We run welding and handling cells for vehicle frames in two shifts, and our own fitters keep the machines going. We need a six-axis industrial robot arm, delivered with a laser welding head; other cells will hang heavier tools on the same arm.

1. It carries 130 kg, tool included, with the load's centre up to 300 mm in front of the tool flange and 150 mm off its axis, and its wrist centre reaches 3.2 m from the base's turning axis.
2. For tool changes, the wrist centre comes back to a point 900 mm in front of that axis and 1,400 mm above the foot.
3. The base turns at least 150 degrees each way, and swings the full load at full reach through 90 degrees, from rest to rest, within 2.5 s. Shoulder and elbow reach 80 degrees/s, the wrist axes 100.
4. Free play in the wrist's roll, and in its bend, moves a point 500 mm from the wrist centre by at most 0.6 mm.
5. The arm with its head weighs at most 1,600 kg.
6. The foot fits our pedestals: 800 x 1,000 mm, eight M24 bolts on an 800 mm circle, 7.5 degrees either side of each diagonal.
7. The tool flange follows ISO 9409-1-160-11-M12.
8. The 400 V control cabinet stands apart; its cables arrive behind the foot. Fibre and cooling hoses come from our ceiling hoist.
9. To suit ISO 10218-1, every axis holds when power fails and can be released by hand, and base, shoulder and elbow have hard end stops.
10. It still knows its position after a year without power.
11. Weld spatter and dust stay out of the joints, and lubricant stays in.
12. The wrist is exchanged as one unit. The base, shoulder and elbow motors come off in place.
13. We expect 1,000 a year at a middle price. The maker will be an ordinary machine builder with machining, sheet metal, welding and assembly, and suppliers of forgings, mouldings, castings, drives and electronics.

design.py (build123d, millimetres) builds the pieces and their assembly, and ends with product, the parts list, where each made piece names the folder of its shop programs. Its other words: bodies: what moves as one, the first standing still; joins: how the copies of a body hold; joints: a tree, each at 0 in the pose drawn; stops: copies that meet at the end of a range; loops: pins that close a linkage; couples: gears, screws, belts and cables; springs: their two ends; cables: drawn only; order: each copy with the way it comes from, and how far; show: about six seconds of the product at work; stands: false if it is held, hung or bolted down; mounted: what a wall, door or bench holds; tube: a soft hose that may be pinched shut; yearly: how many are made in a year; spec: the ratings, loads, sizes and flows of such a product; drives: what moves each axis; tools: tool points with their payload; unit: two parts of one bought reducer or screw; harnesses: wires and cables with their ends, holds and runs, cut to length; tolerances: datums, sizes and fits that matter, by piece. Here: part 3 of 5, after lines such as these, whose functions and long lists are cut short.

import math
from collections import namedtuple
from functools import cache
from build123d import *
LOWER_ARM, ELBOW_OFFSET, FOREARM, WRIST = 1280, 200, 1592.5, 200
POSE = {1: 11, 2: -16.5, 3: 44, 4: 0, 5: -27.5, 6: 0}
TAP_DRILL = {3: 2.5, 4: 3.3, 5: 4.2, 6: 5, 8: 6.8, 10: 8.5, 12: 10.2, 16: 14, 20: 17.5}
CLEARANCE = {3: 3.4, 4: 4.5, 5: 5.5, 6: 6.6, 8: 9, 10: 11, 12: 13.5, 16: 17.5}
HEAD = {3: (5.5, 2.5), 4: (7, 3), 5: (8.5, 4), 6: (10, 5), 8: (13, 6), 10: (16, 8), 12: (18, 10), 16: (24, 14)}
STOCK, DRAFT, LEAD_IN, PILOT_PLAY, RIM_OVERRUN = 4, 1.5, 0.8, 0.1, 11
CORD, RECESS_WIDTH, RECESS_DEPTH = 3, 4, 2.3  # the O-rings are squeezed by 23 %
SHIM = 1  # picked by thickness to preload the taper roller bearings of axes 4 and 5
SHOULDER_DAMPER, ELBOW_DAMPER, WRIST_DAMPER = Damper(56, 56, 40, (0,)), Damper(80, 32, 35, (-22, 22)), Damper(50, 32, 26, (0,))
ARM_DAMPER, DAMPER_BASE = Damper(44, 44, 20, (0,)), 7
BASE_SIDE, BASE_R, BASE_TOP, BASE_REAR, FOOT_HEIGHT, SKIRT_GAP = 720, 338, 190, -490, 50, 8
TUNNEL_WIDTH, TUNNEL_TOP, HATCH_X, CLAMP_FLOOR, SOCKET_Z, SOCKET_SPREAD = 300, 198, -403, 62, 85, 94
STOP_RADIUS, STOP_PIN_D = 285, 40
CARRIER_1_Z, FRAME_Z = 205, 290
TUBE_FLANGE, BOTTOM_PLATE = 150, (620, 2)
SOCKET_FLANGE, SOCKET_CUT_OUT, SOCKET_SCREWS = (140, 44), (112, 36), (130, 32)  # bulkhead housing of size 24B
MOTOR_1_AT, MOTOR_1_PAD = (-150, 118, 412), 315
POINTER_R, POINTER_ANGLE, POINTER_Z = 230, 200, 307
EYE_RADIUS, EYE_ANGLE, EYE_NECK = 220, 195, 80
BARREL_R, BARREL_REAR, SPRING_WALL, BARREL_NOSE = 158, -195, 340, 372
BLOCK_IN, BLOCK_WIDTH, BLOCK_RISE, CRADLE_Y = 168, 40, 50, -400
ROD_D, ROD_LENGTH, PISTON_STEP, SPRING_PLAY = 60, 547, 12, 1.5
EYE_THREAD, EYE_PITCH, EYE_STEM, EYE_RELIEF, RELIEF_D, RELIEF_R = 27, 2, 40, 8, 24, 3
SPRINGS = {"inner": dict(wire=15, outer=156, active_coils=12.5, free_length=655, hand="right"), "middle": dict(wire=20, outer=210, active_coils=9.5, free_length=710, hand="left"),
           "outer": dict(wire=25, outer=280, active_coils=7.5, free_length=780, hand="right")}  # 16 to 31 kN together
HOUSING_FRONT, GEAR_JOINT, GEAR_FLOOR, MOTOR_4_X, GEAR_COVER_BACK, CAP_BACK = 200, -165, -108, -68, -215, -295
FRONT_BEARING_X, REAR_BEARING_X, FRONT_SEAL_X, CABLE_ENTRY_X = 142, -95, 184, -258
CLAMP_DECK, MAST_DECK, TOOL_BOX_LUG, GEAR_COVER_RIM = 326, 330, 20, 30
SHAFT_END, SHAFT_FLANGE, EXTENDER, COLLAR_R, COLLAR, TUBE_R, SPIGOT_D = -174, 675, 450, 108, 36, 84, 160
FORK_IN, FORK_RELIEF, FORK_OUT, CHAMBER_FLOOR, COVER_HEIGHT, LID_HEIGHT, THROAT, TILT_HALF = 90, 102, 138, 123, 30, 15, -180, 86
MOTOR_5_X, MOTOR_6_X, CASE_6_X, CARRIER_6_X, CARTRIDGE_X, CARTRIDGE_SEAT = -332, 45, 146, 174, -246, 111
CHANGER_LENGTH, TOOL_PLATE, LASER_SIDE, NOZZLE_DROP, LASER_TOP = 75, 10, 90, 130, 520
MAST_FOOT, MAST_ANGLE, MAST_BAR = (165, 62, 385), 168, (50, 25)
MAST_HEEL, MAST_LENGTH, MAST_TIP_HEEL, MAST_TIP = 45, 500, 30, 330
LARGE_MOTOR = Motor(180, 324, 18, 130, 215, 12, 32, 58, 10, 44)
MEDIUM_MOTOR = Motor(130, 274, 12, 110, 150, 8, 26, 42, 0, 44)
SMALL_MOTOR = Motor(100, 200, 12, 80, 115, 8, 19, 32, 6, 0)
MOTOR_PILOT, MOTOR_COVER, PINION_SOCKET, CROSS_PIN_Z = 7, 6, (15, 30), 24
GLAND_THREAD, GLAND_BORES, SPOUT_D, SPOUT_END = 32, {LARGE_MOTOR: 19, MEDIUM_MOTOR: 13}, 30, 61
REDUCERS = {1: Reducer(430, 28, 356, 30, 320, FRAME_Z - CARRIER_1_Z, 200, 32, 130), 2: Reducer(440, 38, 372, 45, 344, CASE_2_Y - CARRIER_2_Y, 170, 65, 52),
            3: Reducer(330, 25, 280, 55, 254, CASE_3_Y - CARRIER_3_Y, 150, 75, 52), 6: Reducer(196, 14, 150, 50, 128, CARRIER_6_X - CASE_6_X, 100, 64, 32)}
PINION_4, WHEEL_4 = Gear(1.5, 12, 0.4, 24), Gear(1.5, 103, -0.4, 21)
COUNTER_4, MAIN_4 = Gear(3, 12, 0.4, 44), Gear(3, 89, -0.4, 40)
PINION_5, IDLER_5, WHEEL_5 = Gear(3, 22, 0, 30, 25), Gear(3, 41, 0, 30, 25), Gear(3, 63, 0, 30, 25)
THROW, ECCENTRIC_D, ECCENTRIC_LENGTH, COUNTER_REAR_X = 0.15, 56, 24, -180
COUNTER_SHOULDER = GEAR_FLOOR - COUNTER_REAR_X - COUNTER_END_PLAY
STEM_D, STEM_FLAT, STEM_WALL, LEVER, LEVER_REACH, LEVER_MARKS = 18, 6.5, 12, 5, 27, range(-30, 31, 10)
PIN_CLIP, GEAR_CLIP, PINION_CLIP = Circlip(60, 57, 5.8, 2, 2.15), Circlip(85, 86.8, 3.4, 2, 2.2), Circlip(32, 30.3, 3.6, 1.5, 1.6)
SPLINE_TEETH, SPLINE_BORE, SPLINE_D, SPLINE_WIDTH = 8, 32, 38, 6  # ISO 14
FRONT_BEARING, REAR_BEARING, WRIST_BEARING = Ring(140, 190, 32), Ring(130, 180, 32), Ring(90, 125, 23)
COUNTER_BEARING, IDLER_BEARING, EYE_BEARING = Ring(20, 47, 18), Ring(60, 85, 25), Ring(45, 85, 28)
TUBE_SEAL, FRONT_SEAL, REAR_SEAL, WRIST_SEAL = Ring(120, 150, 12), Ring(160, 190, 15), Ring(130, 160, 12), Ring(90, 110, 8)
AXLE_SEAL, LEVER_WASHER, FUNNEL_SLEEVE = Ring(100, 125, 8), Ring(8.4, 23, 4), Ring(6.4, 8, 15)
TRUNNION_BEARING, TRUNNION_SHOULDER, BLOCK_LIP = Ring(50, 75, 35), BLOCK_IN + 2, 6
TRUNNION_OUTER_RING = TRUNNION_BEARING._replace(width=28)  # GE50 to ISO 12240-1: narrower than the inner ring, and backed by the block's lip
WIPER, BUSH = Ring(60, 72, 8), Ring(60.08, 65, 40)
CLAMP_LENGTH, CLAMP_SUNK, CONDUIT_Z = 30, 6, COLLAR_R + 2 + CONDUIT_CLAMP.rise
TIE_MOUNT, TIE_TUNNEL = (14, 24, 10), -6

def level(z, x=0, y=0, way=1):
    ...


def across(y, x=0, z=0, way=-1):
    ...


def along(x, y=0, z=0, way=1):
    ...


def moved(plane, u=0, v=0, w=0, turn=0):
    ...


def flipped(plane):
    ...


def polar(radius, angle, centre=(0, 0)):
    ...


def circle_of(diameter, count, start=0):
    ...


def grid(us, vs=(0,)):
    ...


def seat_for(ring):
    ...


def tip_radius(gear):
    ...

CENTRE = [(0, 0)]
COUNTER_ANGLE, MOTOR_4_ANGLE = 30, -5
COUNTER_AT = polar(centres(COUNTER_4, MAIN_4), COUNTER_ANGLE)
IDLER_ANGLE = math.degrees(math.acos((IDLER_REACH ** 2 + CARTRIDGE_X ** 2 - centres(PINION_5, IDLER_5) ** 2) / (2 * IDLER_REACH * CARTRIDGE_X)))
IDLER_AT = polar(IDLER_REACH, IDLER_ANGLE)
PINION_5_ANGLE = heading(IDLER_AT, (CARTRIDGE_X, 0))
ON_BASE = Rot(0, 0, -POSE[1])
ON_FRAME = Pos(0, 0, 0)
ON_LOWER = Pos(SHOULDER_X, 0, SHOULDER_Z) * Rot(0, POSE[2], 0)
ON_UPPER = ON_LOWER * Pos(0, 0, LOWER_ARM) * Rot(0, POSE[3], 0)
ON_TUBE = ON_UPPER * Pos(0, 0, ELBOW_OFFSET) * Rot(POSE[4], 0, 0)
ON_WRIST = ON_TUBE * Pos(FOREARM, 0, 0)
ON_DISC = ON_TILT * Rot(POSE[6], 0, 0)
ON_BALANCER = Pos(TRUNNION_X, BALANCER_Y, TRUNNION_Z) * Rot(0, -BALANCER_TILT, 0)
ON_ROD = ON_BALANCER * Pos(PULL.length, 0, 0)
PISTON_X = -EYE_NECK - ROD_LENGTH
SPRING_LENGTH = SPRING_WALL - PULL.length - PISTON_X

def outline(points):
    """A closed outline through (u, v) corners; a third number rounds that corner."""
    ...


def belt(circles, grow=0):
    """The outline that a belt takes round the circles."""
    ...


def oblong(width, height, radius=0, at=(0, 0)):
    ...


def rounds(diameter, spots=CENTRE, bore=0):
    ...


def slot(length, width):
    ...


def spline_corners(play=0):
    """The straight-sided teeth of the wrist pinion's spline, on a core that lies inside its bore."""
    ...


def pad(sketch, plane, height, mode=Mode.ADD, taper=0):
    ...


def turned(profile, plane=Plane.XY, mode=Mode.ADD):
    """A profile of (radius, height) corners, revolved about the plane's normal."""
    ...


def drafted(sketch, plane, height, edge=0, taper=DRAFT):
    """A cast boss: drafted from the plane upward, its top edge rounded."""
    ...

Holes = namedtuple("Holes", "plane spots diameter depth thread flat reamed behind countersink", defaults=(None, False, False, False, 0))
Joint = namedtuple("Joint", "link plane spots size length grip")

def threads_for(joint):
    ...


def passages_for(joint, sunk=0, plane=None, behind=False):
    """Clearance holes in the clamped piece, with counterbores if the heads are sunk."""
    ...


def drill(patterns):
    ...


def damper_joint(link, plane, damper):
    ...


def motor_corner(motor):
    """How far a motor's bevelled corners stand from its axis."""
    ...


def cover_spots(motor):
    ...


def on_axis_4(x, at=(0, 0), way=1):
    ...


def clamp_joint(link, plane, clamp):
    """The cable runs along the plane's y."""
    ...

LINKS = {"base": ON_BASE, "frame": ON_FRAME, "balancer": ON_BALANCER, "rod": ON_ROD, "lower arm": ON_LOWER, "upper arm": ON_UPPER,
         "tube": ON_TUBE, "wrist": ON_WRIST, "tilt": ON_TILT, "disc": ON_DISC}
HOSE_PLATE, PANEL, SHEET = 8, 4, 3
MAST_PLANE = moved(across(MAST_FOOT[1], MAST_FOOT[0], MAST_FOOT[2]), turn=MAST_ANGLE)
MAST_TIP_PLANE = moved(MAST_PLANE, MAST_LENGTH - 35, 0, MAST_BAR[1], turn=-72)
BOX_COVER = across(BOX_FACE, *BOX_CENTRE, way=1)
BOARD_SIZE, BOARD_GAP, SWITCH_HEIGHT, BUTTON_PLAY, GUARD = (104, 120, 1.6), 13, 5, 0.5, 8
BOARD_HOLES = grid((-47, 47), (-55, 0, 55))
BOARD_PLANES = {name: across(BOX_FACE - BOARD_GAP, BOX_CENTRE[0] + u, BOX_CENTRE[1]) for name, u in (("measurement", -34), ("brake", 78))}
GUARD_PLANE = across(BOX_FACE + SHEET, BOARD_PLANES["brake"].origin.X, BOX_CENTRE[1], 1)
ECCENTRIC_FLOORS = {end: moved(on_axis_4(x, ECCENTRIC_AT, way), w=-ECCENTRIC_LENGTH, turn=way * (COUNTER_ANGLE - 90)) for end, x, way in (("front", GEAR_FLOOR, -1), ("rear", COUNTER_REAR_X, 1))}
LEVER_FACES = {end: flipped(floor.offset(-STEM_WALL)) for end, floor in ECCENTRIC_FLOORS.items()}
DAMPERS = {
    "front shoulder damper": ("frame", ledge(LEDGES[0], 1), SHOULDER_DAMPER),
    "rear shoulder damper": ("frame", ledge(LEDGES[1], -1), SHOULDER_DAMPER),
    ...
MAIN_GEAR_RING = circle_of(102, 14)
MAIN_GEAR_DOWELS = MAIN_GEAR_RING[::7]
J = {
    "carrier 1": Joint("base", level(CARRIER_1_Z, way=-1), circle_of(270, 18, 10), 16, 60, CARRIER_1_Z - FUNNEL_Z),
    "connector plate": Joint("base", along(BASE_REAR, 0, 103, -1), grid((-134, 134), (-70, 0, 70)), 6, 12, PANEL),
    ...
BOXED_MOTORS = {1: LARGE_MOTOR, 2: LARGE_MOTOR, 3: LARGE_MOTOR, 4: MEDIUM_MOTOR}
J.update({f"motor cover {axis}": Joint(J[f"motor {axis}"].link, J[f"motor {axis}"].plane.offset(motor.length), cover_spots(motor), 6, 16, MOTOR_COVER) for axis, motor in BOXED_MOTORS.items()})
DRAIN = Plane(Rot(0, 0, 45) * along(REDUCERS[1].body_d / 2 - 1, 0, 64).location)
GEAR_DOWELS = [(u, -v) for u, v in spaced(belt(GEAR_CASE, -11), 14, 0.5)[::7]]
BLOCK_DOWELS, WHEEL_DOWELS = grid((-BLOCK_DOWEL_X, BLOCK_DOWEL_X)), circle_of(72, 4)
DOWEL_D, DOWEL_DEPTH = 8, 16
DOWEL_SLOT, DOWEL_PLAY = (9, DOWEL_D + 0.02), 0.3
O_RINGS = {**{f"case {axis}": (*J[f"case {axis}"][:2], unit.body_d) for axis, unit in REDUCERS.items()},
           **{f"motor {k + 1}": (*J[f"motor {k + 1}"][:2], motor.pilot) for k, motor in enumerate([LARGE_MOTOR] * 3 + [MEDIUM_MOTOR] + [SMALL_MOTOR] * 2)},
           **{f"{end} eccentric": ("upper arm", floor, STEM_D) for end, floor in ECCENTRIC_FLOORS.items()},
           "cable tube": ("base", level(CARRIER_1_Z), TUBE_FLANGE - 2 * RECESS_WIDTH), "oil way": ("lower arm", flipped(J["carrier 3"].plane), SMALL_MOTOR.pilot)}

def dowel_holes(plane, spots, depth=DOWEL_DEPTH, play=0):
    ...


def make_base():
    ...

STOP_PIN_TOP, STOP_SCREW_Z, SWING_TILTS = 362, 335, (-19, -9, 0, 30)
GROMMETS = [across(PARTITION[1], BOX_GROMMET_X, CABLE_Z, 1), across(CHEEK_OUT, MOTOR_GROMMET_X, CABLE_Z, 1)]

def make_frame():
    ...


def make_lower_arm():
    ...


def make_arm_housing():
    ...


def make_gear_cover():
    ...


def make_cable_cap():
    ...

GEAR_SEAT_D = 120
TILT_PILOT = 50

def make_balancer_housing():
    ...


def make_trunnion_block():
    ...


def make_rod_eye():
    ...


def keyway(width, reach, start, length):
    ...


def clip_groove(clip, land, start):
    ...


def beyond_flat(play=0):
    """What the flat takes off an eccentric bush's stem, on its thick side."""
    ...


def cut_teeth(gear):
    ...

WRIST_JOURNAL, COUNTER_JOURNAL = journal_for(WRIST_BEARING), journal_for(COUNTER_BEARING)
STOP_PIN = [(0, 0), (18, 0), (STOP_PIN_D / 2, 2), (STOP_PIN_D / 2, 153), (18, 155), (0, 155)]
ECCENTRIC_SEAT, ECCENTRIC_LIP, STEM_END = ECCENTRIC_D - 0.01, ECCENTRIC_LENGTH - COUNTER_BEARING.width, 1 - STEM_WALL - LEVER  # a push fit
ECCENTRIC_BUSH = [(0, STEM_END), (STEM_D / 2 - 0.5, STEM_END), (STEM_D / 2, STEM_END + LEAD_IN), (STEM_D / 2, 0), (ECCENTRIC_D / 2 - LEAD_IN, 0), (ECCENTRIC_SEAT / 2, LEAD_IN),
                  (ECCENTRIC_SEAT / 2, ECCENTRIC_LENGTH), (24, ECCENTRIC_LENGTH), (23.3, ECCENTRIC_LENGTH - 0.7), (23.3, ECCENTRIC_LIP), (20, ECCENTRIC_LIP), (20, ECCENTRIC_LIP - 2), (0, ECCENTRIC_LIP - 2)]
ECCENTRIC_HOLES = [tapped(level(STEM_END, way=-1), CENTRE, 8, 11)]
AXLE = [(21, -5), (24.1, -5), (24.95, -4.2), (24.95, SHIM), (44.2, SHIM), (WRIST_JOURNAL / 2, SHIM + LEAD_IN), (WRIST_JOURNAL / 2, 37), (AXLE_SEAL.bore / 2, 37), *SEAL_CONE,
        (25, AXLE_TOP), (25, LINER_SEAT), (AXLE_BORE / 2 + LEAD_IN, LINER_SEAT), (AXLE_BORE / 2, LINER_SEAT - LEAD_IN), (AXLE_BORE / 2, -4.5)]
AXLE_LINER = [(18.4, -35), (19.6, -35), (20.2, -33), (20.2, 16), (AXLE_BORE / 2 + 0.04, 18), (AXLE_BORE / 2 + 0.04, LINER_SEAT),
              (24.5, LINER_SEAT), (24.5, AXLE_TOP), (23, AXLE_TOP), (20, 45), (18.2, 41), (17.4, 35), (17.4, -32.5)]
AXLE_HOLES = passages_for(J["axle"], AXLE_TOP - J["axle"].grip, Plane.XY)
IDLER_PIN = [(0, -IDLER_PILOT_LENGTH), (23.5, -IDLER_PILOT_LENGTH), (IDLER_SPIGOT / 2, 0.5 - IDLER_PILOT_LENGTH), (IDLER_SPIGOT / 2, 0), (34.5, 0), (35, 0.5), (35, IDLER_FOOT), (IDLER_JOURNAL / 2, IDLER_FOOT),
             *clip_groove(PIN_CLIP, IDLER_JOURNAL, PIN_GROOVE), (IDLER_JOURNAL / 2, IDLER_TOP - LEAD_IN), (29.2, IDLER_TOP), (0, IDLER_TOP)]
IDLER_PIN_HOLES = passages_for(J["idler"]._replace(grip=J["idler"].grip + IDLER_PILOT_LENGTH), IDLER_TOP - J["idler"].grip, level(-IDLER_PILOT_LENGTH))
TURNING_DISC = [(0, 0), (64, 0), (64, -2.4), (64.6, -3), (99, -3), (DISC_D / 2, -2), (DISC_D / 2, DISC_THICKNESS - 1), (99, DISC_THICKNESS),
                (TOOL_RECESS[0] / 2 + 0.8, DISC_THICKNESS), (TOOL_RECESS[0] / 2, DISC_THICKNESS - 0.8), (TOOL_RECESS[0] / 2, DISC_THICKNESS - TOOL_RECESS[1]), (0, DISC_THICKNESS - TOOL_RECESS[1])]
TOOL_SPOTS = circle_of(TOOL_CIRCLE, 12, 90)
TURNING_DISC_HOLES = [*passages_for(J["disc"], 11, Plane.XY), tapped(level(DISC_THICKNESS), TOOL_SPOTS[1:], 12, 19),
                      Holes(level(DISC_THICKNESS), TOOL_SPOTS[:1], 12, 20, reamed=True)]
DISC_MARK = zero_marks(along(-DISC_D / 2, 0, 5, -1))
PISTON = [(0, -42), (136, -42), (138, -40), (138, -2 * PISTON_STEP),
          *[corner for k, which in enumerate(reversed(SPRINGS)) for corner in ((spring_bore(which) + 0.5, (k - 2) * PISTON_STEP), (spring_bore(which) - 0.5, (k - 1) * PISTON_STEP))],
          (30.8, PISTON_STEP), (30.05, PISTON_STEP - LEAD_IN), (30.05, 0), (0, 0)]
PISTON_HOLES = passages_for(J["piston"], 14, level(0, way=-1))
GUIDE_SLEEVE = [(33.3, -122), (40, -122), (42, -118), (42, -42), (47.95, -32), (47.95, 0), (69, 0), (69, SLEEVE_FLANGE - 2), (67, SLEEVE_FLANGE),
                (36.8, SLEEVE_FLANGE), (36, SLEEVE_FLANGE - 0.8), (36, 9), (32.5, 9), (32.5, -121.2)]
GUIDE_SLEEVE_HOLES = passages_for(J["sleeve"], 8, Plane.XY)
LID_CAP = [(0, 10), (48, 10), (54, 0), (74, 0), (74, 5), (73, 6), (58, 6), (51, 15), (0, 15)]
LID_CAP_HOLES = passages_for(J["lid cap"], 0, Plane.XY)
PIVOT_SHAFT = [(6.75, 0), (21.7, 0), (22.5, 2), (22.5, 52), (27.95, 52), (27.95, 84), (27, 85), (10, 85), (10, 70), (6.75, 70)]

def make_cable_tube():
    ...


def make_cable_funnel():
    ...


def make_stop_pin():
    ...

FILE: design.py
def make_eccentric_bush():
    with BuildPart() as bush:
        turned(ECCENTRIC_BUSH)
        pad(rounds(seat_for(COUNTER_BEARING)), level(ECCENTRIC_LIP, THROW), COUNTER_BEARING.width, Mode.SUBTRACT)
        pad(beyond_flat(), level(STEM_END), LEVER, Mode.SUBTRACT)
        drill(ECCENTRIC_HOLES)
    return bush.part


def make_axle_liner():
    with BuildPart() as liner:
        turned(AXLE_LINER)
    return liner.part


def make_axle():
    with BuildPart() as axle:
        turned(AXLE)
        drill(AXLE_HOLES)
    return axle.part


def make_idler_pin():
    with BuildPart() as pin:
        turned(IDLER_PIN)
        drill(IDLER_PIN_HOLES)
    return pin.part


def make_turning_disc():
    with BuildPart() as disc:
        turned(TURNING_DISC)
        drill(TURNING_DISC_HOLES + DISC_MARK)
    return disc.part


def make_piston():
    with BuildPart() as piston:
        turned(PISTON)
        drill(PISTON_HOLES)
    return piston.part


def make_guide_sleeve():
    with BuildPart() as sleeve:
        turned(GUIDE_SLEEVE)
        drill(GUIDE_SLEEVE_HOLES)
    return sleeve.part


def make_lid_cap():
    with BuildPart() as cap:
        turned(LID_CAP)
        drill(LID_CAP_HOLES)
    return cap.part


def make_pivot_shaft():
    with BuildPart() as shaft:
        turned(PIVOT_SHAFT)
    return shaft.part


# Gears
# The five of module 3 are ground on their flanks after hardening, and run true within 0.015. That takes a gear grinder, so they come from a gear maker
# The motor's stage has the play for flanks that stay as hobbed and hardened.
def rim(gear):
    return [(tip_radius(gear), TEETH_START[gear]), (tip_radius(gear), TEETH_START[gear] + gear.width)]


def bore(diameter, start, end):
    r = diameter / 2
    return [(r + LEAD_IN, end), (r, end - LEAD_IN), (r, start + LEAD_IN), (r + LEAD_IN, start)]


TEETH_START = {PINION_4: MEDIUM_MOTOR.shaft_length, WHEEL_4: 4, COUNTER_4: 25, MAIN_4: 40, PINION_5: 0, IDLER_5: 0, WHEEL_5: 39}
PINION_SHANK, COUNTER_SEAT, MAIN_BORE = PINION_SOCKET[0] - 0.03, 28.04, GEAR_SEAT_D + 0.01  # bonded and pinned; a press fit; a pilot
PINION_HOLES = [Holes(along(8, 0, CROSS_PIN_Z), CENTRE, 5, 20, reamed=True)]
MOTOR_PINION = [(0, 13), (7, 13), (PINION_SHANK / 2, 14.5), (PINION_SHANK / 2, TEETH_START[PINION_4]), *rim(PINION_4), (0, TEETH_START[PINION_4] + PINION_4.width)]
COUNTER_SHAFT = [(0, -18), (9.3, -18), (COUNTER_JOURNAL / 2, -16.5), (COUNTER_JOURNAL / 2, 0), (13.3, 0), (COUNTER_SEAT / 2, 1.5), (COUNTER_SEAT / 2, TEETH_START[COUNTER_4]), *rim(COUNTER_4),
                 (13, 69), (13, COUNTER_SHOULDER), (COUNTER_JOURNAL / 2, COUNTER_SHOULDER), (COUNTER_JOURNAL / 2, 88.5), (9.3, 90), (0, 90)]
COUNTER_WHEEL = [*rim(WHEEL_4), *bore(28, TEETH_START[WHEEL_4], TEETH_START[COUNTER_4])]
# The main gear is screwed and dowelled to the tube shaft's end, over the shim; its hub preloads the bearings, and its tail is the rear seal's land.
MAIN_WEB, MAIN_SUNK, WHEEL_SUNK = level(REAR_BEARING_X - SHAFT_END + SHIM), 15, 16
MAIN_GEAR = [(71, 0), (71, TEETH_START[MAIN_4]), *rim(MAIN_4), (69, 80), (69, 98), (REAR_SEAL.bore / 2, 98), (REAR_SEAL.bore / 2, 118), (64, 121), (42.5, 121), (41, 117), (41, 80),
             (MAIN_BORE / 2, 80), (MAIN_BORE / 2, LEAD_IN), (MAIN_BORE / 2 + LEAD_IN, 0)]
MAIN_GEAR_HOLES, MAIN_DOWEL_HOLES = passages_for(J["main gear"], MAIN_SUNK, MAIN_WEB), dowel_holes(flipped(MAIN_WEB), MAIN_GEAR_DOWELS[1:], play=DOWEL_PLAY)
WRIST_PINION = [*rim(PINION_5), *bore(SPLINE_BORE - 0.03, 0, PINION_5.width)]
IDLER_BORE, IDLER_LIP, IDLER_HUB = IDLER_BEARING.outside - 0.07, 2.5, 34  # tighter than the other seats, as the load travels round this ring
GEAR_GROOVE = IDLER_LIP + IDLER_BEARING.width
IDLER_GEAR = [*rim(IDLER_5), (52, IDLER_5.width), (52, IDLER_HUB), (IDLER_BORE / 2 + LEAD_IN, IDLER_HUB), (IDLER_BORE / 2, IDLER_HUB - LEAD_IN),
              *clip_groove(GEAR_CLIP, IDLER_BORE, GEAR_GROOVE)[::-1], (IDLER_BORE / 2, IDLER_LIP), (39, IDLER_LIP), (39, 0)]
TILT_WHEEL = [(0, -5), (24.1, -5), (24.95, -4.2), (24.95, 0), (44.2, 0), (WRIST_JOURNAL / 2, LEAD_IN), (WRIST_JOURNAL / 2, 37), (51, 37), (51, TEETH_START[WHEEL_5]), *rim(WHEEL_5), (0, 69)]
TILT_WHEEL_HOLES, WHEEL_DOWEL_HOLES = passages_for(J["wheel 5"], WHEEL_SUNK, Plane.XY), dowel_holes(level(0, way=-1), WHEEL_DOWELS[1:], play=DOWEL_PLAY)
COUNTER_KEY, COUNTER_KEY_BED = (8, 7, 18), Plane((10, 0, 13), x_dir=(0, 0, 1), z_dir=(1, 0, 0))
COUNTER_KEYWAY = (COUNTER_KEY[0], 17.3, TEETH_START[WHEEL_4], WHEEL_4.width)


def make_motor_pinion():
    with BuildPart() as pinion:
        turned(MOTOR_PINION)
        drill(PINION_HOLES)
        cut_teeth(PINION_4)
    return pinion.part


def make_counter_shaft():
    with BuildPart() as shaft:
        turned(COUNTER_SHAFT)
        cut_teeth(COUNTER_4)
        pad(slot(COUNTER_KEY[2], COUNTER_KEY[0]), COUNTER_KEY_BED, 5, Mode.SUBTRACT)
    return shaft.part


def make_counter_wheel():
    with BuildPart() as wheel:
        turned(COUNTER_WHEEL)
        keyway(*COUNTER_KEYWAY)
        cut_teeth(WHEEL_4)
    return wheel.part


def make_main_gear():
    with BuildPart() as gear:
        turned(MAIN_GEAR)
        drill(MAIN_GEAR_HOLES + MAIN_DOWEL_HOLES)
        pad(slot(*DOWEL_SLOT), moved(MAIN_WEB, *MAIN_GEAR_DOWELS[0]), DOWEL_DEPTH, Mode.SUBTRACT)
        cut_teeth(MAIN_4)
    return gear.part


def make_wrist_pinion():
    with BuildPart() as pinion:
        turned(WRIST_PINION)
        pad(outline(spline_corners()), Plane.XY, PINION_5.width, Mode.SUBTRACT)
        cut_teeth(PINION_5)
    return pinion.part


def make_idler_gear():
    with BuildPart() as gear:
        turned(IDLER_GEAR)
        cut_teeth(IDLER_5)
    return gear.part


def make_tilt_wheel():
    with BuildPart() as wheel:
        turned(TILT_WHEEL)
        drill(TILT_WHEEL_HOLES + WHEEL_DOWEL_HOLES)
        pad(slot(*DOWEL_SLOT), level(0, *WHEEL_DOWELS[0]), DOWEL_DEPTH, Mode.SUBTRACT)
        cut_teeth(WHEEL_5)
    return wheel.part

# Bars and springs
ROD_HOLES = [threads_for(J["piston"]), Holes(along(-EYE_NECK), CENTRE, EYE_THREAD - EYE_PITCH, EYE_STEM + 16, (EYE_THREAD, EYE_STEM + 4, EYE_PITCH), countersink=RELIEF_D + 2 * RELIEF_R),
             Holes(level(ROD_D / 2, PISTON_X + 70), CENTRE, 20, ROD_D + 8)]  # a bar in the cross hole holds the rod while the eye is tightened to 400 Nm, 2.4 times the springs' greatest pull
MAST_HOLES = [Holes(level(0, way=-1), J["mast"].spots, TAP_DRILL[8], 34, (8, 28)),
              Holes(Plane(MAST_PLANE.location.inverse() * MAST_TIP_PLANE.location), J["mast tip"].spots, TAP_DRILL[8], 34, (8, 28))]
MAST_TIP_HOLES = passages_for(J["mast tip"], 0, Plane.XY)


def make_pull_rod():
    with BuildPart() as rod:
        pad(rounds(ROD_D), along(PISTON_X), ROD_LENGTH)
        drill(ROD_HOLES)
    return rod.part


def spring_length(which):
    return SPRING_LENGTH + PISTON_STEP * list(SPRINGS).index(which)


def make_spring(which):
    coil = SPRINGS[which]
    with BuildPart() as spring:
        pad(rounds(coil["outer"], bore=coil["outer"] - 2 * coil["wire"]), Plane.XY, spring_length(which))
    return spring.part


def make_mast():
    with BuildPart() as mast:
        pad(oblong(MAST_LENGTH + MAST_HEEL, MAST_BAR[0], 0, ((MAST_LENGTH - MAST_HEEL) / 2, 0)), Plane.XY, MAST_BAR[1])
        drill(MAST_HOLES)
    return mast.part


def make_mast_tip():
    with BuildPart() as tip:
        pad(oblong(MAST_TIP + MAST_TIP_HEEL, MAST_BAR[0], 0, ((MAST_TIP - MAST_TIP_HEEL) / 2, 0)), Plane.XY, MAST_BAR[1])
        drill(MAST_TIP_HOLES)
    return tip.part


# Sheet pieces: each blank is the outline that the laser cuts.
def seen_from(plane, joint):
    """A joint's spots in another plane's coordinates."""
    points = [plane.to_local_coords(joint.plane.from_local_coords(spot)) for spot in joint.spots]
    return [(round(p.X, 3), round(p.Y, 3)) for p in points]


def blank(shape, *openings):
    with BuildSketch() as sketch:
        add(shape)
        for opening in openings:
            add(opening, mode=Mode.SUBTRACT)
    return sketch.sketch


def screw_holes(name, plane=None):
    return rounds(CLEARANCE[J[name].size], seen_from(plane or J[name].plane, J[name]))


def tapped_through(name, plane, thickness):
    size = J[name].size
    return Holes(level(thickness), seen_from(plane, J[name]), TAP_DRILL[size], thickness + size + 2, (size, thickness + 3))


SIGNAL_SOCKET, TOOL_SOCKET = (SOCKET_SPREAD, 18), (-SOCKET_SPREAD, 24)
BUTTONS = grid((-14, 14), (-6, 20, 46)) + [(0, -28)]  # one for each brake, and the one that enables them
BUTTON_SPOTS = seen_from(BOX_COVER, J["brake board"]._replace(spots=BUTTONS))
STANDOFF_SPOTS = [spot for name in BOARD_PLANES for spot in seen_from(BOX_COVER, J[f"{name} board"])]
POST_PLANE = across(CRADLE_Y + HOSE_PLATE)
SHEETS = {
    "connector plate": (PANEL, lambda: blank(oblong(296, 176, 8), screw_holes("connector plate"), oblong(*SOCKET_CUT_OUT, 3, (0, 18)), rounds(20.4, [SIGNAL_SOCKET, TOOL_SOCKET])),
                        [tapped_through("power socket", J["connector plate"].plane, PANEL)]),
    "hatch": (SHEET, lambda: blank(oblong(160, 274, 8), screw_holes("hatch")), []),
    "bottom plate": (BOTTOM_PLATE[1], lambda: blank(rounds(BOTTOM_PLATE[0]), screw_holes("bottom plate")), []),  # carries the cables' bows
    "box cover": (SHEET, lambda: blank(oblong(318, 188, 14), screw_holes("box cover"), rounds(4.2, STANDOFF_SPOTS), rounds(14, BUTTON_SPOTS)),
                  [tapped_through(name, BOX_COVER, SHEET) for name in ("battery", "button guard")]),
    "button guard": (GUARD, lambda: blank(oblong(92, 110, 10, (0, -9)), screw_holes("button guard"), rounds(19, seen_from(GUARD_PLANE, J["brake board"]._replace(spots=BUTTONS)))), []),
    "pointer": (SHEET, lambda: blank(outline([(-27, 12, 4), (-27, -55, 8), (0, BASE_TOP - POINTER_Z, 2), (27, -55, 8), (27, 12, 4)]), screw_holes("pointer")), []),  # the zero mark of axis 1
    "lid": (12, lambda: blank(outline([(*p, 90) for p in circle_of(384, 8, 22.5)]), screw_holes("lid"), rounds(90)), [tapped_through("lid cap", J["lid"].plane, 12)]),
    "hose plate": (HOSE_PLATE, lambda: blank(outline([(-378, 492, 10), (-262, 492, 20), (-174, 585, 20), (-166, 662, 5), (-308, 662, 30), (-340, 695, 30), (-346, 755, 6), (-444, 748, 6), (-444, 610, 60)]),
                                             screw_holes("hose plate"), screw_holes("hose strip")), [tapped_through("hose post", J["hose plate"].plane, HOSE_PLATE)]),
    "hose strip": (HOSE_PLATE, lambda: outline([(-311, 633, 5), (-280, 633, 20), (-250, 620, 20), (42, 620, 10), (48, 768, 8), (4, 768, 8), (-4, 661, 10), (-311, 661, 5)]),
                   [tapped_through(name, POST_PLANE, HOSE_PLATE) for name in ("hose strip", "strip hose clamp")]),
    "hose post": (HOSE_PLATE, lambda: blank(outline([(-442, 708, 5), (-350, 708, 5), (-372, 915, 15), (-432, 915, 15)]), screw_holes("hose post", POST_PLANE)), [tapped_through("post hose clamp", POST_PLANE, HOSE_PLATE)]),
    "setting lever": (LEVER, lambda: blank(belt([(0, 0, 14), (1.5 - LEVER_REACH, 0, 1.5)]), blank(rounds(STEM_D + 0.2), beyond_flat(0.1))), []),
    "roll shim": (SHIM, lambda: blank(rounds(GEAR_SEAT_D - 2, bore=84), rounds(CLEARANCE[8], MAIN_GEAR_RING)), []),
    "tilt shim": (SHIM, lambda: blank(rounds(88, bore=TILT_PILOT + 0.5), screw_holes("axle")), []),
    "tube plate": (SHEET, lambda: blank(oblong(64, 46, 4), screw_holes("tube plate"), rounds(18)), []),
    "tool plate": (TOOL_PLATE, lambda: blank(outline([(-74, -60, 20), (74, -60, 20), (74, 60, 20), (45, 100, 20), (45, 480, 10), (-45, 480, 10), (-45, 100, 20), (-74, 60, 20)]),
                                             screw_holes("tool plate"), screw_holes("laser head", J["tool plate"].plane)), [])}


def make_sheet(name):
    thickness, shape, holes = SHEETS[name]
    with BuildPart() as sheet:
        pad(shape(), Plane.XY, thickness)
        drill(holes)
    return sheet.part


# An angle of sheet: the foot lies on z = 0 from y = toe to the leg's outer face at y = heel; the inside radius is 1.5 thicknesses.
Angle = namedtuple("Angle", "thickness width toe heel height foot_holes leg_holes hole")
MAST_ANGLE_PLATE = Angle(HOSE_PLATE, 84, -46, MAST_FOOT[1] + HOSE_PLATE, 84, J["mast foot"].spots,
                         [polar(u, MAST_ANGLE, (0, MAST_FOOT[2] - MAST_DECK)) for u, _ in J["mast"].spots], CLEARANCE[8])


def make_angle(angle):
    t, heel = angle.thickness, angle.heel
    with BuildPart() as bracket:
        pad(outline([(angle.toe, 0), (heel, 0, 2.5 * t), (heel, angle.height), (heel - t, angle.height), (heel - t, t, 1.5 * t), (angle.toe, t)]), along(-angle.width / 2), angle.width)
        pad(rounds(angle.hole, angle.foot_holes), Plane.XY, t, Mode.SUBTRACT)
        pad(rounds(angle.hole, angle.leg_holes), across(heel), t, Mode.SUBTRACT)
    return bracket.part


def make_board():
    with BuildPart() as board:
        pad(blank(oblong(*BOARD_SIZE[:2]), rounds(3.2, BOARD_HOLES)), Plane.XY, BOARD_SIZE[2])
    return board.part


# Bought parts
GAP = 0.3  # between the fixed and the turning part of a bought unit


@cache
def make_screw(size, length):
    head, key = HEAD[size]
    with BuildPart() as screw:
        turned([(0, -length), (size * 0.42, -length), (size / 2, 0.6 - length), (size / 2, 0), (head / 2, 0), (head / 2, 0.9 * size), (0.44 * head, size), (0, size)])
        pad(outline(circle_of(key / math.cos(math.pi / 6), 6)), level(size), -0.55 * size, Mode.SUBTRACT)
    return screw.part


def make_pin(diameter, start, end, key=0, bore=0):
    """Dowels, studs, set screws and standoffs."""
    with BuildPart() as pin:
        pad(rounds(diameter, bore=bore), level(start), end - start)
        if not bore:
            chamfer(pin.edges().filter_by(GeomType.CIRCLE), 0.6)
        if key:
            pad(outline(circle_of(key / math.cos(math.pi / 6), 6)), level(end), -0.78 * diameter, Mode.SUBTRACT)
    return pin.part


def make_oil_plug():
    with BuildPart() as plug:
        turned([(0, -12), (8, -12), (8, 0), (11, 0), (11, 5, 1), (0, 5)])
        pad(outline(circle_of(9.2, 6)), level(5), -7, Mode.SUBTRACT)
    return plug.part


def make_key(width, height, length):
    with BuildPart() as key:
        pad(slot(length, width), Plane.XY, height)
    return key.part


def make_ring(ring, part="whole", rib=0):
    """A seal or bush, or the inner or outer ring of a bearing; rib is the inner ring's largest diameter."""
    middle = rib + GAP if rib else (ring.bore + ring.outside) / 2
    inside, outside = {"whole": ring[:2], "inner": (ring.bore, middle - GAP), "outer": (middle + GAP, ring.outside)}[part]
    with BuildPart() as piece:
        pad(rounds(outside, bore=inside), Plane.XY, ring.width)
        chamfer([e for e in piece.edges().filter_by(GeomType.CIRCLE) if abs(2 * e.radius - middle) > 1], 0.6)
    return piece.part


def make_circlip(clip):
    side = 1 if clip.groove < clip.seat else -1
    free = clip.groove + 2 * side * clip.width
    with BuildPart() as ring:
        pad(rounds(max(free, clip.groove), bore=min(free, clip.groove)), Plane.XY, clip.thickness)
        pad(outline([(0, 0), polar(clip.seat, 5 * side - 11), polar(clip.seat, 11 - 5 * side)]), Plane.XY, clip.thickness, Mode.SUBTRACT)
    return ring.part


def motor_flat(motor):
    return 0.475 * motor.side


def motor_section(motor):
    flat = motor_flat(motor)
    half = motor_corner(motor) * math.sqrt(2) - flat
    return outline([(*polar(side * half, turn + 90, polar(flat, turn)), 5) for turn in range(0, 360, 90) for side in (-1, 1)])


def motor_gland(motor):
    """The face of a connection box that its gland sits on."""
    return along(motor_flat(motor), 0, motor.room / 2 - motor.length)


def motor_sockets(motor):
    """The face in a connection box with the sockets for power, brake and resolver, which looks at the gland."""
    return along(-motor.side / 5, 0, motor.room / 2 - motor.length)


# Where the potted leads leave the wrist motors: forward along the side of motor 5, and through a spout on axis 5 from motor 6
OUTLETS = {5: Plane((58, 14, -70), x_dir=(0, 1, 0), z_dir=(0, 0, 1)), 6: along(SPOUT_END, 0, -MOTOR_6_X)}
SPOUT_GROOVE = OUTLETS[6].offset(-4)


def motor_bays(motor):
    """Where the magnets, the brake and the resolver lie behind the flange."""
    length = motor.length - motor.room
    return [(-round(a * length), -round(b * length)) for a, b in ((0.12, 0.58), (0.62, 0.78), (0.85, 0.93))]


def make_motor(motor, axis=0):
    flat, back, (magnets, brake, resolver) = motor_flat(motor), level(-motor.length), motor_bays(motor)
    with BuildPart() as housing:
        pad(motor_section(motor), Plane.XY, -motor.length)
        fillet(housing.edges().group_by(Axis.Z)[0], 1 if motor.room else 4)
        pad(blank(oblong(motor.side, motor.side, motor.side / 14), rounds(CLEARANCE[motor.screw], circle_of(motor.circle, 4, 45))), Plane.XY, -motor.flange)
        pad(blank(oblong(motor.side, motor.side), oblong(2 * flat - 3, 2 * flat - 3, 0.72 * flat)), level(brake[1] - 6), -2, Mode.SUBTRACT)  # seam of the end shield
        turned([(0, 0), (motor.pilot / 2 - 0.03, 0), (motor.pilot / 2 - 0.03, MOTOR_PILOT - LEAD_IN), (motor.pilot / 2 - LEAD_IN, MOTOR_PILOT), (0, MOTOR_PILOT)])
        if motor.room:
            pad(rounds(0.75 * motor.side), back, motor.room, Mode.SUBTRACT)
            pad(rounds(6, cover_spots(motor)), back, 14, Mode.SUBTRACT)
            pad(rounds(GLAND_THREAD), motor_gland(motor), -25, Mode.SUBTRACT)
            pad(oblong(54, 34, 0, (0, 6)), motor_sockets(motor), -12)
        elif axis == 5:
            pad(oblong(24, 24, 4, (0, 4)), OUTLETS[5], -30)
        else:
            turned([(0, 0), (16.4, 0), (17.2, -0.8), (17.2, -2), (SPOUT_D / 2, -2), (SPOUT_D / 2, -6), (17.2, -6), (17.2, -15), (0, -15)], OUTLETS[6])
        pad(rounds(motor.shaft + 2 * GAP), level(MOTOR_PILOT), resolver[1] - MOTOR_PILOT - 2, Mode.SUBTRACT)
        for (front, rear), size in ((magnets, 0.5), (brake, 0.7), (resolver, 0.4)):
            pad(rounds(size * motor.side), level(front), rear - front, Mode.SUBTRACT)
    return housing.part


def make_motor_cover(motor):
    with BuildPart() as cover:
        pad(motor_section(motor), Plane.XY, MOTOR_COVER)
        fillet(cover.edges().group_by(Axis.Z)[-1], 3)
        pad(rounds(CLEARANCE[6], cover_spots(motor)), Plane.XY, MOTOR_COVER, Mode.SUBTRACT)
    return cover.part


def make_gland(motor):
    with BuildPart() as gland:
        turned([(0, -10), (GLAND_THREAD / 2, -10), (GLAND_THREAD / 2, 0), (17, 0), (17, 24, 5), (0, 24)])
        for start in (0, 9):
            pad(outline(circle_of(41.5, 6)), level(start), 6)
        pad(rounds(GLAND_BORES[motor]), level(-10), 34, Mode.SUBTRACT)
    return gland.part


def make_rotor(motor):
    magnets, _, resolver = motor_bays(motor)
    with BuildPart() as rotor:
        pad(rounds(motor.shaft), level(resolver[1]), motor.shaft_length - resolver[1])
        pad(rounds(motor.side / 2 - 2 * GAP), level(magnets[1] + GAP), magnets[0] - magnets[1] - 2 * GAP)
        if motor.key:
            pad(oblong(6, motor.key, 0, (motor.shaft / 2 - 0.5, 0)), level(10), motor.shaft_length - 12)
            pad(rounds(6), level(motor.shaft_length), -24, Mode.SUBTRACT)
        else:
            pad(rounds(5), along(-motor.shaft, 0, CROSS_PIN_Z), 2 * motor.shaft, Mode.SUBTRACT)
            pad(rounds(PINION_SOCKET[0]), level(motor.shaft_length), -PINION_SOCKET[1], Mode.SUBTRACT)
    return rotor.part


def make_motor_insert(motor, which):
    (front, back), size = {"brake": (motor_bays(motor)[1], 0.7), "resolver": (motor_bays(motor)[2], 0.4)}[which]
    with BuildPart() as insert:
        pad(rounds(size * motor.side, bore=motor.shaft + 2 * GAP), level(back), front - back)
    return insert.part


# Input gears of the reducers, in their motor's coordinates: motor, hub diameter, gear diameter, where the gear starts and ends
INPUT_GEARS = {1: (LARGE_MOTOR, 50, 110, 64, 80), 2: (LARGE_MOTOR, 50, 36, 60, 80), 3: (LARGE_MOTOR, 50, 36, 125, 145), 5: (SMALL_MOTOR, 30, 34, 41, 63), 6: (SMALL_MOTOR, 30, 22, 42, 56)}
CENTRE_GEAR_R = math.hypot(*MOTOR_1_AT[:2]) - INPUT_GEARS[1][2] / 2 - GAP


def make_input_gear(axis):
    motor, hub, gear, start, end = INPUT_GEARS[axis]
    seat = motor.shaft_length
    with BuildPart() as piece:
        turned([(motor.shaft / 2, 8), (hub / 2, 8), (hub / 2, start), (gear / 2, start), (gear / 2, end), (6, end), (6, seat + 7), (3.3, seat + 7), (3.3, seat), (motor.shaft / 2, seat)])
        keyway(motor.key, motor.shaft / 2 + 2.8, 8, seat - 8)
    return piece.part


def carrier_spots(axis):
    """The screws of the link that sits on a reducer's carrier, as seen from its case."""
    case, joint = J[f"case {axis}"], J["disc" if axis == 6 else f"carrier {axis}"]
    return seen_from(Plane(LINKS[joint.link].inverse() * LINKS[case.link] * case.plane.location), joint), joint.size, joint.length - joint.grip + 5


def make_reducer_case(axis):
    unit = REDUCERS[axis]
    body = unit.body_d / 2 - 0.03
    with BuildPart() as case:
        turned([(unit.carrier_d / 2 + GAP, -unit.spigot), (body - 1, -unit.spigot), (body, 1 - unit.spigot), (body, 0), (unit.flange_d / 2, 0), (unit.flange_d / 2, unit.flange, 1.5),
                (body, unit.flange), (body, unit.output - 8), (unit.carrier_d / 2 + GAP, unit.output - 8)])
        pad(screw_holes(f"case {axis}"), Plane.XY, unit.flange, Mode.SUBTRACT)
        if axis == 1:
            pad(rounds(24), DRAIN, 2, Mode.SUBTRACT)
            pad(rounds(16), DRAIN, -20, Mode.SUBTRACT)
    return case.part


def make_reducer_carrier(axis):
    unit, (spots, size, depth) = REDUCERS[axis], carrier_spots(axis)
    radius = unit.carrier_d / 2 - (0.01 if axis == 6 else 0.03)
    with BuildPart() as carrier:
        turned([(0, -unit.nose), (unit.nose_d / 2, -unit.nose), (unit.nose_d / 2, -unit.spigot), (radius, -unit.spigot), (radius, unit.output - 1), (radius - 1, unit.output), (0, unit.output)])
        pad(rounds(unit.bore), level(-unit.nose), 200 if axis in (1, 3) else 50, Mode.SUBTRACT)
        if axis == 1:
            pad(rounds(150), Plane.XY, 16, Mode.SUBTRACT)
        pad(rounds(size, spots), level(unit.output), -depth, Mode.SUBTRACT)
    return carrier.part


def make_centre_gear():
    with BuildPart() as gear:
        pad(rounds(2 * CENTRE_GEAR_R, bore=122), level(-REDUCERS[1].nose - GAP), -25)
        pad(rounds(REDUCERS[1].bore - 2 * GAP, bore=122), level(-REDUCERS[1].nose - GAP), 40)
        pad(rounds(150 - 2 * GAP, bore=122), level(GAP), 16 - 2 * GAP)  # its bearing
    return gear.part


def make_cartridge_case():
    with BuildPart() as case:
        turned([(0, -148), (52, -148), (52.97, -147), (52.97, 0), (66, 0), (66, 5), (40, 5), (40, 11), (20 + GAP, 11), (20 + GAP, -70), (0, -70)])
        pad(screw_holes("cartridge"), Plane.XY, 5, Mode.SUBTRACT)
        pad(rounds(36), along(-60, 0, -CARTRIDGE_SEAT), 40, Mode.SUBTRACT)
        pad(rounds(44), level(-135), 65, Mode.SUBTRACT)
    return case.part


def make_cartridge_shaft():
    with BuildPart() as shaft:
        turned([(0, -134.7), (21.7, -134.7), (21.7, -70.3), (20, -70.3), (20, 14), (16, 14), *clip_groove(PINION_CLIP, SPLINE_BORE, 14 + PINION_5.width), (16, 47.5), (15.2, 48.5), (0, 48.5)])
        pad(outline(spline_corners(GAP)), level(14), 28)
    return shaft.part


def make_damper(damper):
    with BuildPart() as block:
        add(drafted(oblong(damper.width, damper.length, 7), Plane.XY, damper.height, 3, taper=3))
        drill(passages_for(damper_joint("", Plane.XY, damper), damper.height - DAMPER_BASE))
    return block.part


def make_clamp(clamp):
    half, height = clamp.width / 2, 2 * clamp.rise
    with BuildPart() as block:
        pad(outline([(-half, 0), (half, 0), (half, height, 2), (-half, height, 2)]), across(CLAMP_LENGTH / 2), CLAMP_LENGTH)
        pad(rounds(clamp.bore), across(CLAMP_LENGTH / 2, 0, clamp.rise), CLAMP_LENGTH, Mode.SUBTRACT)
        drill(passages_for(clamp_joint("", Plane.XY, clamp), CLAMP_SUNK))
    return block.part


def make_tie_mount():
    (width, length, height), joint = TIE_MOUNT, J["bend tie"]
    with BuildPart() as saddle:
        pad(oblong(width, length, 2), Plane.XY, height)
        pad(oblong(6, 2.5, 0, (TIE_TUNNEL, height / 2 + 1)), along(-width / 2), width, Mode.SUBTRACT)
        drill(passages_for(joint, height - joint.grip, Plane.XY))
    return saddle.part


def make_o_ring(bore):
    with BuildPart() as ring:
        Torus((bore + CORD) / 2, CORD / 2)
    return ring.part


def make_grommet():
    with BuildPart() as grommet:
        turned([(18, -18), (21, -18), (23.5, -14), (22, -14), (22, 0), (25, 0), (25, 4, 2), (18, 4)])
    return grommet.part


def make_button_cap():
    tip = SWITCH_HEIGHT + BUTTON_PLAY - BOARD_GAP
    with BuildPart() as cap:
        turned([(0, tip), (2.5, tip), (3, SHEET + 2.5), (5.5, SHEET + 2.5), (5.5, -3), (6.5, -3), (8, 0), (7, 0), (7, SHEET), (9, SHEET), (9, SHEET + 4, 3), (0, SHEET + 4)])
    return cap.part


def make_power_socket():
    with BuildPart() as socket:
        pad(blank(oblong(*SOCKET_FLANGE, 4), screw_holes("power socket")), Plane.XY, 6)
        pad(oblong(120, 43, 4), level(6), 23)
        pad(oblong(*(size - 2 for size in SOCKET_CUT_OUT), 3), level(-PANEL), PANEL)
        pad(oblong(*SOCKET_CUT_OUT, 3), level(29), -16, Mode.SUBTRACT)
    return socket.part


def make_round_socket():
    with BuildPart() as socket:
        turned([(0, -12), (10, -12), (10, 0), (15, 0), (15, 4), (11.5, 4), (11.5, 22), (9, 22), (9, 10), (0, 10)])
    return socket.part


def make_socket_nut():
    with BuildPart() as nut:
        pad(blank(outline(circle_of(27.7, 6)), rounds(20)), Plane.XY, 4)
    return nut.part


def make_battery():
    with BuildPart() as battery:
        pad(blank(oblong(36, 108, 4), screw_holes("battery")), Plane.XY, J["battery"].grip)
        pad(oblong(36, 80, 6), Plane.XY, 21)
    return battery.part


TOOL_BOX_SOCKET, TOOL_BOX_GLAND = across(-48, 25, 90), along(105, 0, 55)


def make_tool_box():
    with BuildPart() as box:
        pad(blank(oblong(44, 110, 5), screw_holes("tool box")), Plane.XY, 6)
        add(drafted(oblong(150, 72, 8, (15, 0)), level(6), 110, 4, taper=1))
        pad(rounds(28), TOOL_BOX_SOCKET, -16)
        pad(outline(circle_of(18, 6)), TOOL_BOX_GLAND, -20)
    return box.part


def make_conduit():
    ribs = [(r, 22 * k + dz) for k in range(22) for r, dz in ((20, 0), (20, 13), (16, 14), (16, 21))]
    with BuildPart() as conduit:
        turned([(14, 0), *ribs[:-2], (14, ribs[-3][1])])
    return conduit.part


def make_tool_changer():
    with BuildPart() as changer:
        turned([(0, -6), (49, -6), (49.95, -5), (49.95, 0), (94, 0), (94, 14, 2), (68, 14), (68, 34), (70, 34), (70, 44), (66, 44), (66, 47), (70, 47), (70, CHANGER_LENGTH), (0, CHANGER_LENGTH)])
        pad(screw_holes("changer"), Plane.XY, 14, Mode.SUBTRACT)
        pad(slot(13, 12.05), moved(level(0, *TOOL_SPOTS[0]), turn=90), 14, Mode.SUBTRACT)
        pad(rounds(8, J["tool plate"].spots), level(CHANGER_LENGTH), -20, Mode.SUBTRACT)
    return changer.part


LASER_SPOTS = grid((-25, 25), (140, 260))


def make_laser_head():
    half = LASER_SIDE / 2
    with BuildPart() as head:
        turned([(0, -70), (30, -70), (38, -50), (38, 400), (24, 420), (24, LASER_TOP), (0, LASER_TOP)])
        for bottom, height in ((-45, 50), (20, 80), (120, 160), (310, 70)):  # window drawer, lens, beam splitter and collimator
            pad(oblong(LASER_SIDE, LASER_SIDE, 8), level(bottom), height)
        pad(oblong(40, 44, 5, (half + 15, 0)), level(30), 110)  # camera
        pad(oblong(14, 50, 0, (-31, 0)), level(-NOZZLE_DROP + 10), 80)
        pad(outline([(-38, -NOZZLE_DROP), (55, -NOZZLE_DROP, 20), (105, -96), (100, -86), (50, -104), (-38, -104)]), across(28), 56)  # cross jet
        pad(rounds(36), level(-NOZZLE_DROP), 30, Mode.SUBTRACT)
        pad(rounds(8, LASER_SPOTS), along(-half), 20, Mode.SUBTRACT)
    return head.part


# Where the copies stand
def at(name):
    return LINKS[J[name].link] * J[name].plane.location


def motor_at(axis):
    return at(f"motor {axis}") * Rot(180, 0, 0)


def meshing(turn, toward, driver, driven):
    """The turn at which a gear has a gap where its partner, at this turn, has a tooth."""
    return toward + 180 + (180 - (turn - toward) * driver.teeth) / driven.teeth


MAIN_TURN = 180
COUNTER_TURN = meshing(MAIN_TURN, -COUNTER_ANGLE, MAIN_4, COUNTER_4)
MOTOR_4_TURN = meshing(COUNTER_TURN, -MOTOR_4_ANGLE, WHEEL_4, PINION_4)
IDLER_TURN = meshing(-POSE[5], IDLER_ANGLE, WHEEL_5, IDLER_5)
PINION_5_TURN = meshing(IDLER_TURN, PINION_5_ANGLE, IDLER_5, PINION_5)
AT_COUNTER = ON_UPPER * on_axis_4(GEAR_FLOOR, COUNTER_AT, -1).location * Rot(0, 0, COUNTER_TURN)
AT_MOTOR_PINION = motor_at(4) * Rot(0, 0, MOTOR_4_TURN)
AT_IDLER = ON_WRIST * across(-CHAMBER_FLOOR, *IDLER_AT).location
AT_LASER = ON_DISC * Pos(WRIST + CHANGER_LENGTH + TOOL_PLATE + LASER_SIDE / 2, 0, 0)
AT_COUNTER_OUTERS, AT_COUNTER_INNERS = ([AT_COUNTER * Pos(0, 0, z) for z in (-COUNTER_BEARING.width, rear)] for rear in (GEAR_FLOOR - COUNTER_REAR_X, COUNTER_SHOULDER))
AT_ECCENTRICS, AT_LEVERS = ([ON_UPPER * plane.location for plane in planes.values()] for planes in (ECCENTRIC_FLOORS, LEVER_FACES))
AT_GLANDS = {axis: motor_at(axis) * motor_gland(motor).location for axis, motor in BOXED_MOTORS.items()}
AT_WRIST_BEARINGS = [ON_WRIST * across(way * (CHAMBER_FLOOR - WRIST_BEARING.width), way=way).location for way in (-1, 1)]
AT_BLOCKS = [at(f"{side} block") * Pos(0, 0, BLOCK_RISE) * Rot(0, 0, turn) for side, turn in (("outer", 180), ("inner", 0))]
AT_TRUNNION_BEARINGS = [ON_BALANCER * across(way * TRUNNION_SHOULDER, way=way).location for way in (-1, 1)]
AT_TRUNNION_OUTERS = [place * Pos(0, 0, (TRUNNION_BEARING.width - TRUNNION_OUTER_RING.width) / 2) for place in AT_TRUNNION_BEARINGS]
AT_SOCKETS = [at("connector plate") * Pos(*spot, PANEL) for spot in (SIGNAL_SOCKET, TOOL_SOCKET)]
AT_FRONT_BEARING, AT_REAR_BEARING = (ON_TUBE * along(x).location for x in (FRONT_BEARING_X, REAR_BEARING_X))
AT_EYE_BEARING = ON_ROD * across(EYE_BEARING.width / 2).location
LINKS.update({f"rotor {axis}": motor_at(axis) for axis in range(1, 7)})
J.update({f"input gear {axis}": Joint(f"rotor {axis}", level(gear[0].shaft_length), CENTRE, 6, 16, 7) for axis, gear in INPUT_GEARS.items()})


def screws(size, length):
    return [at(name) * Pos(*spot, j.grip) * make_screw(size, length) for name, j in J.items() if (j.size, j.length) == (size, length) for spot in j.spots]


def o_rings(bore):
    return [LINKS[link] * face.offset(-RECESS_DEPTH / 2).location * make_o_ring(bore) for link, face, size in O_RINGS.values() if size == bore]


def dampers(kind):
    return copies([at(name) for name, damper in DAMPERS.items() if damper[2] == kind], make_damper(kind))


def copies(places, piece):
    return [place * piece for place in places]


if __name__ == "__main__":
    large, small = [motor_at(axis) for axis in (1, 2, 3)], [motor_at(axis) for axis in (5, 6)]
    assembly = Compound(children=[
        ON_BASE * make_base(),  # Base-1
        at("connector plate") * make_sheet("connector plate"),  # Connector plate-1
        at("hatch") * make_sheet("hatch"),  # Hatch-1
        at("bottom plate") * make_sheet("bottom plate"),  # Bottom plate-1
        at("power socket") * make_power_socket(),  # Power socket-1
        *copies(AT_SOCKETS, make_round_socket()),  # Round socket
        *copies([place * Pos(0, 0, -PANEL - 4) for place in AT_SOCKETS], make_socket_nut()),  # Socket nut
        ON_BASE * Pos(0, 0, CARRIER_1_Z - 6) * make_cable_tube(),  # Cable tube-1
        at("funnel") * make_cable_funnel(),  # Cable funnel-1
        *copies([at("funnel") * Pos(*p) for p in J["funnel"].spots], make_pin(FUNNEL_SLEEVE.outside, 0, FUNNEL_SLEEVE.width, bore=FUNNEL_SLEEVE.bore)),  # Funnel sleeve
        ON_FRAME * make_frame(),  # Frame-1
        Pos(0, 0, FRAME_Z + 62) * make_ring(TUBE_SEAL),  # Tube seal-1
        Pos(STOP_RADIUS, 0, STOP_PIN_TOP - STOP_PIN[-1][1]) * make_stop_pin(),  # Stop pin-1
        across(-STOP_PIN_D / 2 - 20, STOP_RADIUS, STOP_SCREW_Z).location * make_pin(10, -20, 0, key=5),  # Set screw-1
        at("case 1") * make_reducer_case(1),  # Gearbox 1 case-1
        at("case 1") * make_reducer_carrier(1),  # Gearbox 1 carrier-1
        at("case 1") * make_centre_gear(),  # Gearbox 1 centre gear-1
        motor_at(1) * make_input_gear(1),  # Gearbox 1 input gear-1
        at("case 2") * make_reducer_case(2),  # Gearbox 2 case-1
        at("case 2") * make_reducer_carrier(2),  # Gearbox 2 carrier-1
        motor_at(2) * make_input_gear(2),  # Gearbox 2 input gear-1
        at("case 3") * make_reducer_case(3),  # Gearbox 3 case-1
        at("case 3") * make_reducer_carrier(3),  # Gearbox 3 carrier-1
        motor_at(3) * make_input_gear(3),  # Gearbox 3 input gear-1
        at("cartridge") * make_cartridge_case(),  # Gearbox 5 case-1
        at("cartridge") * Rot(0, 0, PINION_5_TURN) * make_cartridge_shaft(),  # Gearbox 5 carrier-1
        motor_at(5) * make_input_gear(5),  # Gearbox 5 input gear-1
        at("case 6") * make_reducer_case(6),  # Gearbox 6 case-1
        at("case 6") * make_reducer_carrier(6),  # Gearbox 6 carrier-1
        motor_at(6) * make_input_gear(6),  # Gearbox 6 input gear-1
        *copies(large, make_motor(LARGE_MOTOR)),  # Large motor
        *copies(large, make_rotor(LARGE_MOTOR)),  # Large rotor
        *copies(large, make_motor_insert(LARGE_MOTOR, "brake")),  # Large brake
        *copies(large, make_motor_insert(LARGE_MOTOR, "resolver")),  # Large resolver
        motor_at(4) * make_motor(MEDIUM_MOTOR),  # Roll motor-1
        AT_MOTOR_PINION * make_rotor(MEDIUM_MOTOR),  # Roll rotor-1
        motor_at(4) * make_motor_insert(MEDIUM_MOTOR, "brake"),  # Roll brake-1
        motor_at(4) * make_motor_insert(MEDIUM_MOTOR, "resolver"),  # Roll resolver-1
        small[0] * make_motor(SMALL_MOTOR, 5),  # Bend motor-1
        small[0] * make_rotor(SMALL_MOTOR),  # Bend rotor-1
        small[0] * make_motor_insert(SMALL_MOTOR, "brake"),  # Bend brake-1
        small[0] * make_motor_insert(SMALL_MOTOR, "resolver"),  # Bend resolver-1
        small[1] * make_motor(SMALL_MOTOR, 6),  # Turn motor-1

        small[1] * make_rotor(SMALL_MOTOR),  # Turn rotor-1
        small[1] * make_motor_insert(SMALL_MOTOR, "brake"),  # Turn brake-1
        small[1] * make_motor_insert(SMALL_MOTOR, "resolver"),  # Turn resolver-1
        *copies([at(f"motor cover {axis}") for axis in (1, 2, 3)], make_motor_cover(LARGE_MOTOR)),  # Large motor cover
        at("motor cover 4") * make_motor_cover(MEDIUM_MOTOR),  # Roll motor cover-1
        *copies([AT_GLANDS[axis] for axis in (1, 2, 3)], make_gland(LARGE_MOTOR)),  # Large gland
        AT_GLANDS[4] * make_gland(MEDIUM_MOTOR),  # Roll gland-1
        *dampers(SHOULDER_DAMPER),  # Shoulder damper
        *dampers(ELBOW_DAMPER),  # Elbow damper
        *dampers(WRIST_DAMPER),  # Wrist damper
        *dampers(ARM_DAMPER),  # Damper
        at("pointer") * make_sheet("pointer"),  # Pointer-1
        at("box cover") * make_sheet("box cover"),  # Box cover-1
        *copies([at("box cover") * Pos(*spot, SHEET) * Rot(180, 0, 0) for spot in STANDOFF_SPOTS], make_pin(4.2, 0, BOARD_GAP + SHEET, bore=3)),  # Standoff
        at("measurement board") * make_board(),  # Measurement board-1
        at("brake board") * make_board(),  # Brake board-1
        *copies([at("box cover") * Pos(*spot) for spot in BUTTON_SPOTS], make_button_cap()),  # Button cap
        at("button guard") * make_sheet("button guard"),  # Button guard-1
        at("battery") * make_battery(),  # Battery-1
        *copies([plane.location for plane in GROMMETS], make_grommet()),  # Grommet
        at("hose plate") * make_sheet("hose plate"),  # Hose plate-1
        POST_PLANE.location * make_sheet("hose post"),  # Hose post-1
        POST_PLANE.location * make_sheet("hose strip"),  # Hose strip-1
        *copies(AT_BLOCKS, make_trunnion_block()),  # Trunnion block
        *copies([at(f"{side} block") * Pos(*spot, -17) for side in ("outer", "inner") for spot in BLOCK_DOWELS], make_pin(12, 0, 24)),  # Block dowel
        *copies(AT_TRUNNION_OUTERS, make_ring(TRUNNION_OUTER_RING, "outer")),  # Trunnion bearing outer
        *copies(AT_TRUNNION_BEARINGS, make_ring(TRUNNION_BEARING, "inner")),  # Trunnion bearing inner
        *copies([at("sleeve") * Pos(0, 0, z) for z in (-120, -31)], make_ring(BUSH)),  # Bush
        ON_BALANCER * make_balancer_housing(),  # Balancer housing-1
        at("lid") * make_sheet("lid"),  # Balancer lid-1
        at("lid cap") * make_lid_cap(),  # Lid cap-1
        at("sleeve") * make_guide_sleeve(),  # Guide sleeve-1
        at("sleeve") * Pos(0, 0, 9) * make_ring(WIPER),  # Wiper-1
        ON_BALANCER * along(SPRING_WALL, way=-1).location * make_spring("outer"),  # Outer spring-1
        ON_BALANCER * along(SPRING_WALL, way=-1).location * make_spring("middle"),  # Middle spring-1
        ON_BALANCER * along(SPRING_WALL, way=-1).location * make_spring("inner"),  # Inner spring-1
        ON_ROD * along(PISTON_X).location * make_piston(),  # Piston-1
        ON_ROD * make_pull_rod(),  # Pull rod-1
        ON_ROD * make_rod_eye(),  # Rod eye-1
        AT_EYE_BEARING * make_ring(EYE_BEARING, "outer"),  # Eye bearing outer-1
        AT_EYE_BEARING * make_ring(EYE_BEARING, "inner"),  # Eye bearing inner-1
        at("pivot") * make_pivot_shaft(),  # Pivot shaft-1
        ON_LOWER * make_lower_arm(),  # Lower arm-1
        ON_UPPER * make_arm_housing(),  # Arm housing-1
        ON_UPPER * make_gear_cover(),  # Gear cover-1
        *copies([at("gear cover") * Pos(*spot, -10) for spot in GEAR_DOWELS], make_pin(8, 0, 20)),  # Cover dowel
        at("cable cap") * make_cable_cap(),  # Cable cap-1
        AT_FRONT_BEARING * make_ring(FRONT_BEARING, "outer"),  # Front bearing outer-1
        AT_FRONT_BEARING * make_ring(FRONT_BEARING, "inner"),  # Front bearing inner-1
        AT_REAR_BEARING * make_ring(REAR_BEARING, "outer"),  # Rear bearing outer-1
        AT_REAR_BEARING * make_ring(REAR_BEARING, "inner"),  # Rear bearing inner-1
        ON_TUBE * along(FRONT_SEAL_X).location * make_ring(FRONT_SEAL),  # Front seal-1
        at("cable cap") * Pos(0, 0, -14) * make_ring(REAR_SEAL),  # Rear seal-1
        AT_MOTOR_PINION * make_motor_pinion(),  # Motor pinion-1
        AT_MOTOR_PINION * along(-12, 0, CROSS_PIN_Z).location * make_pin(5, 0, 24),  # Cross pin-1
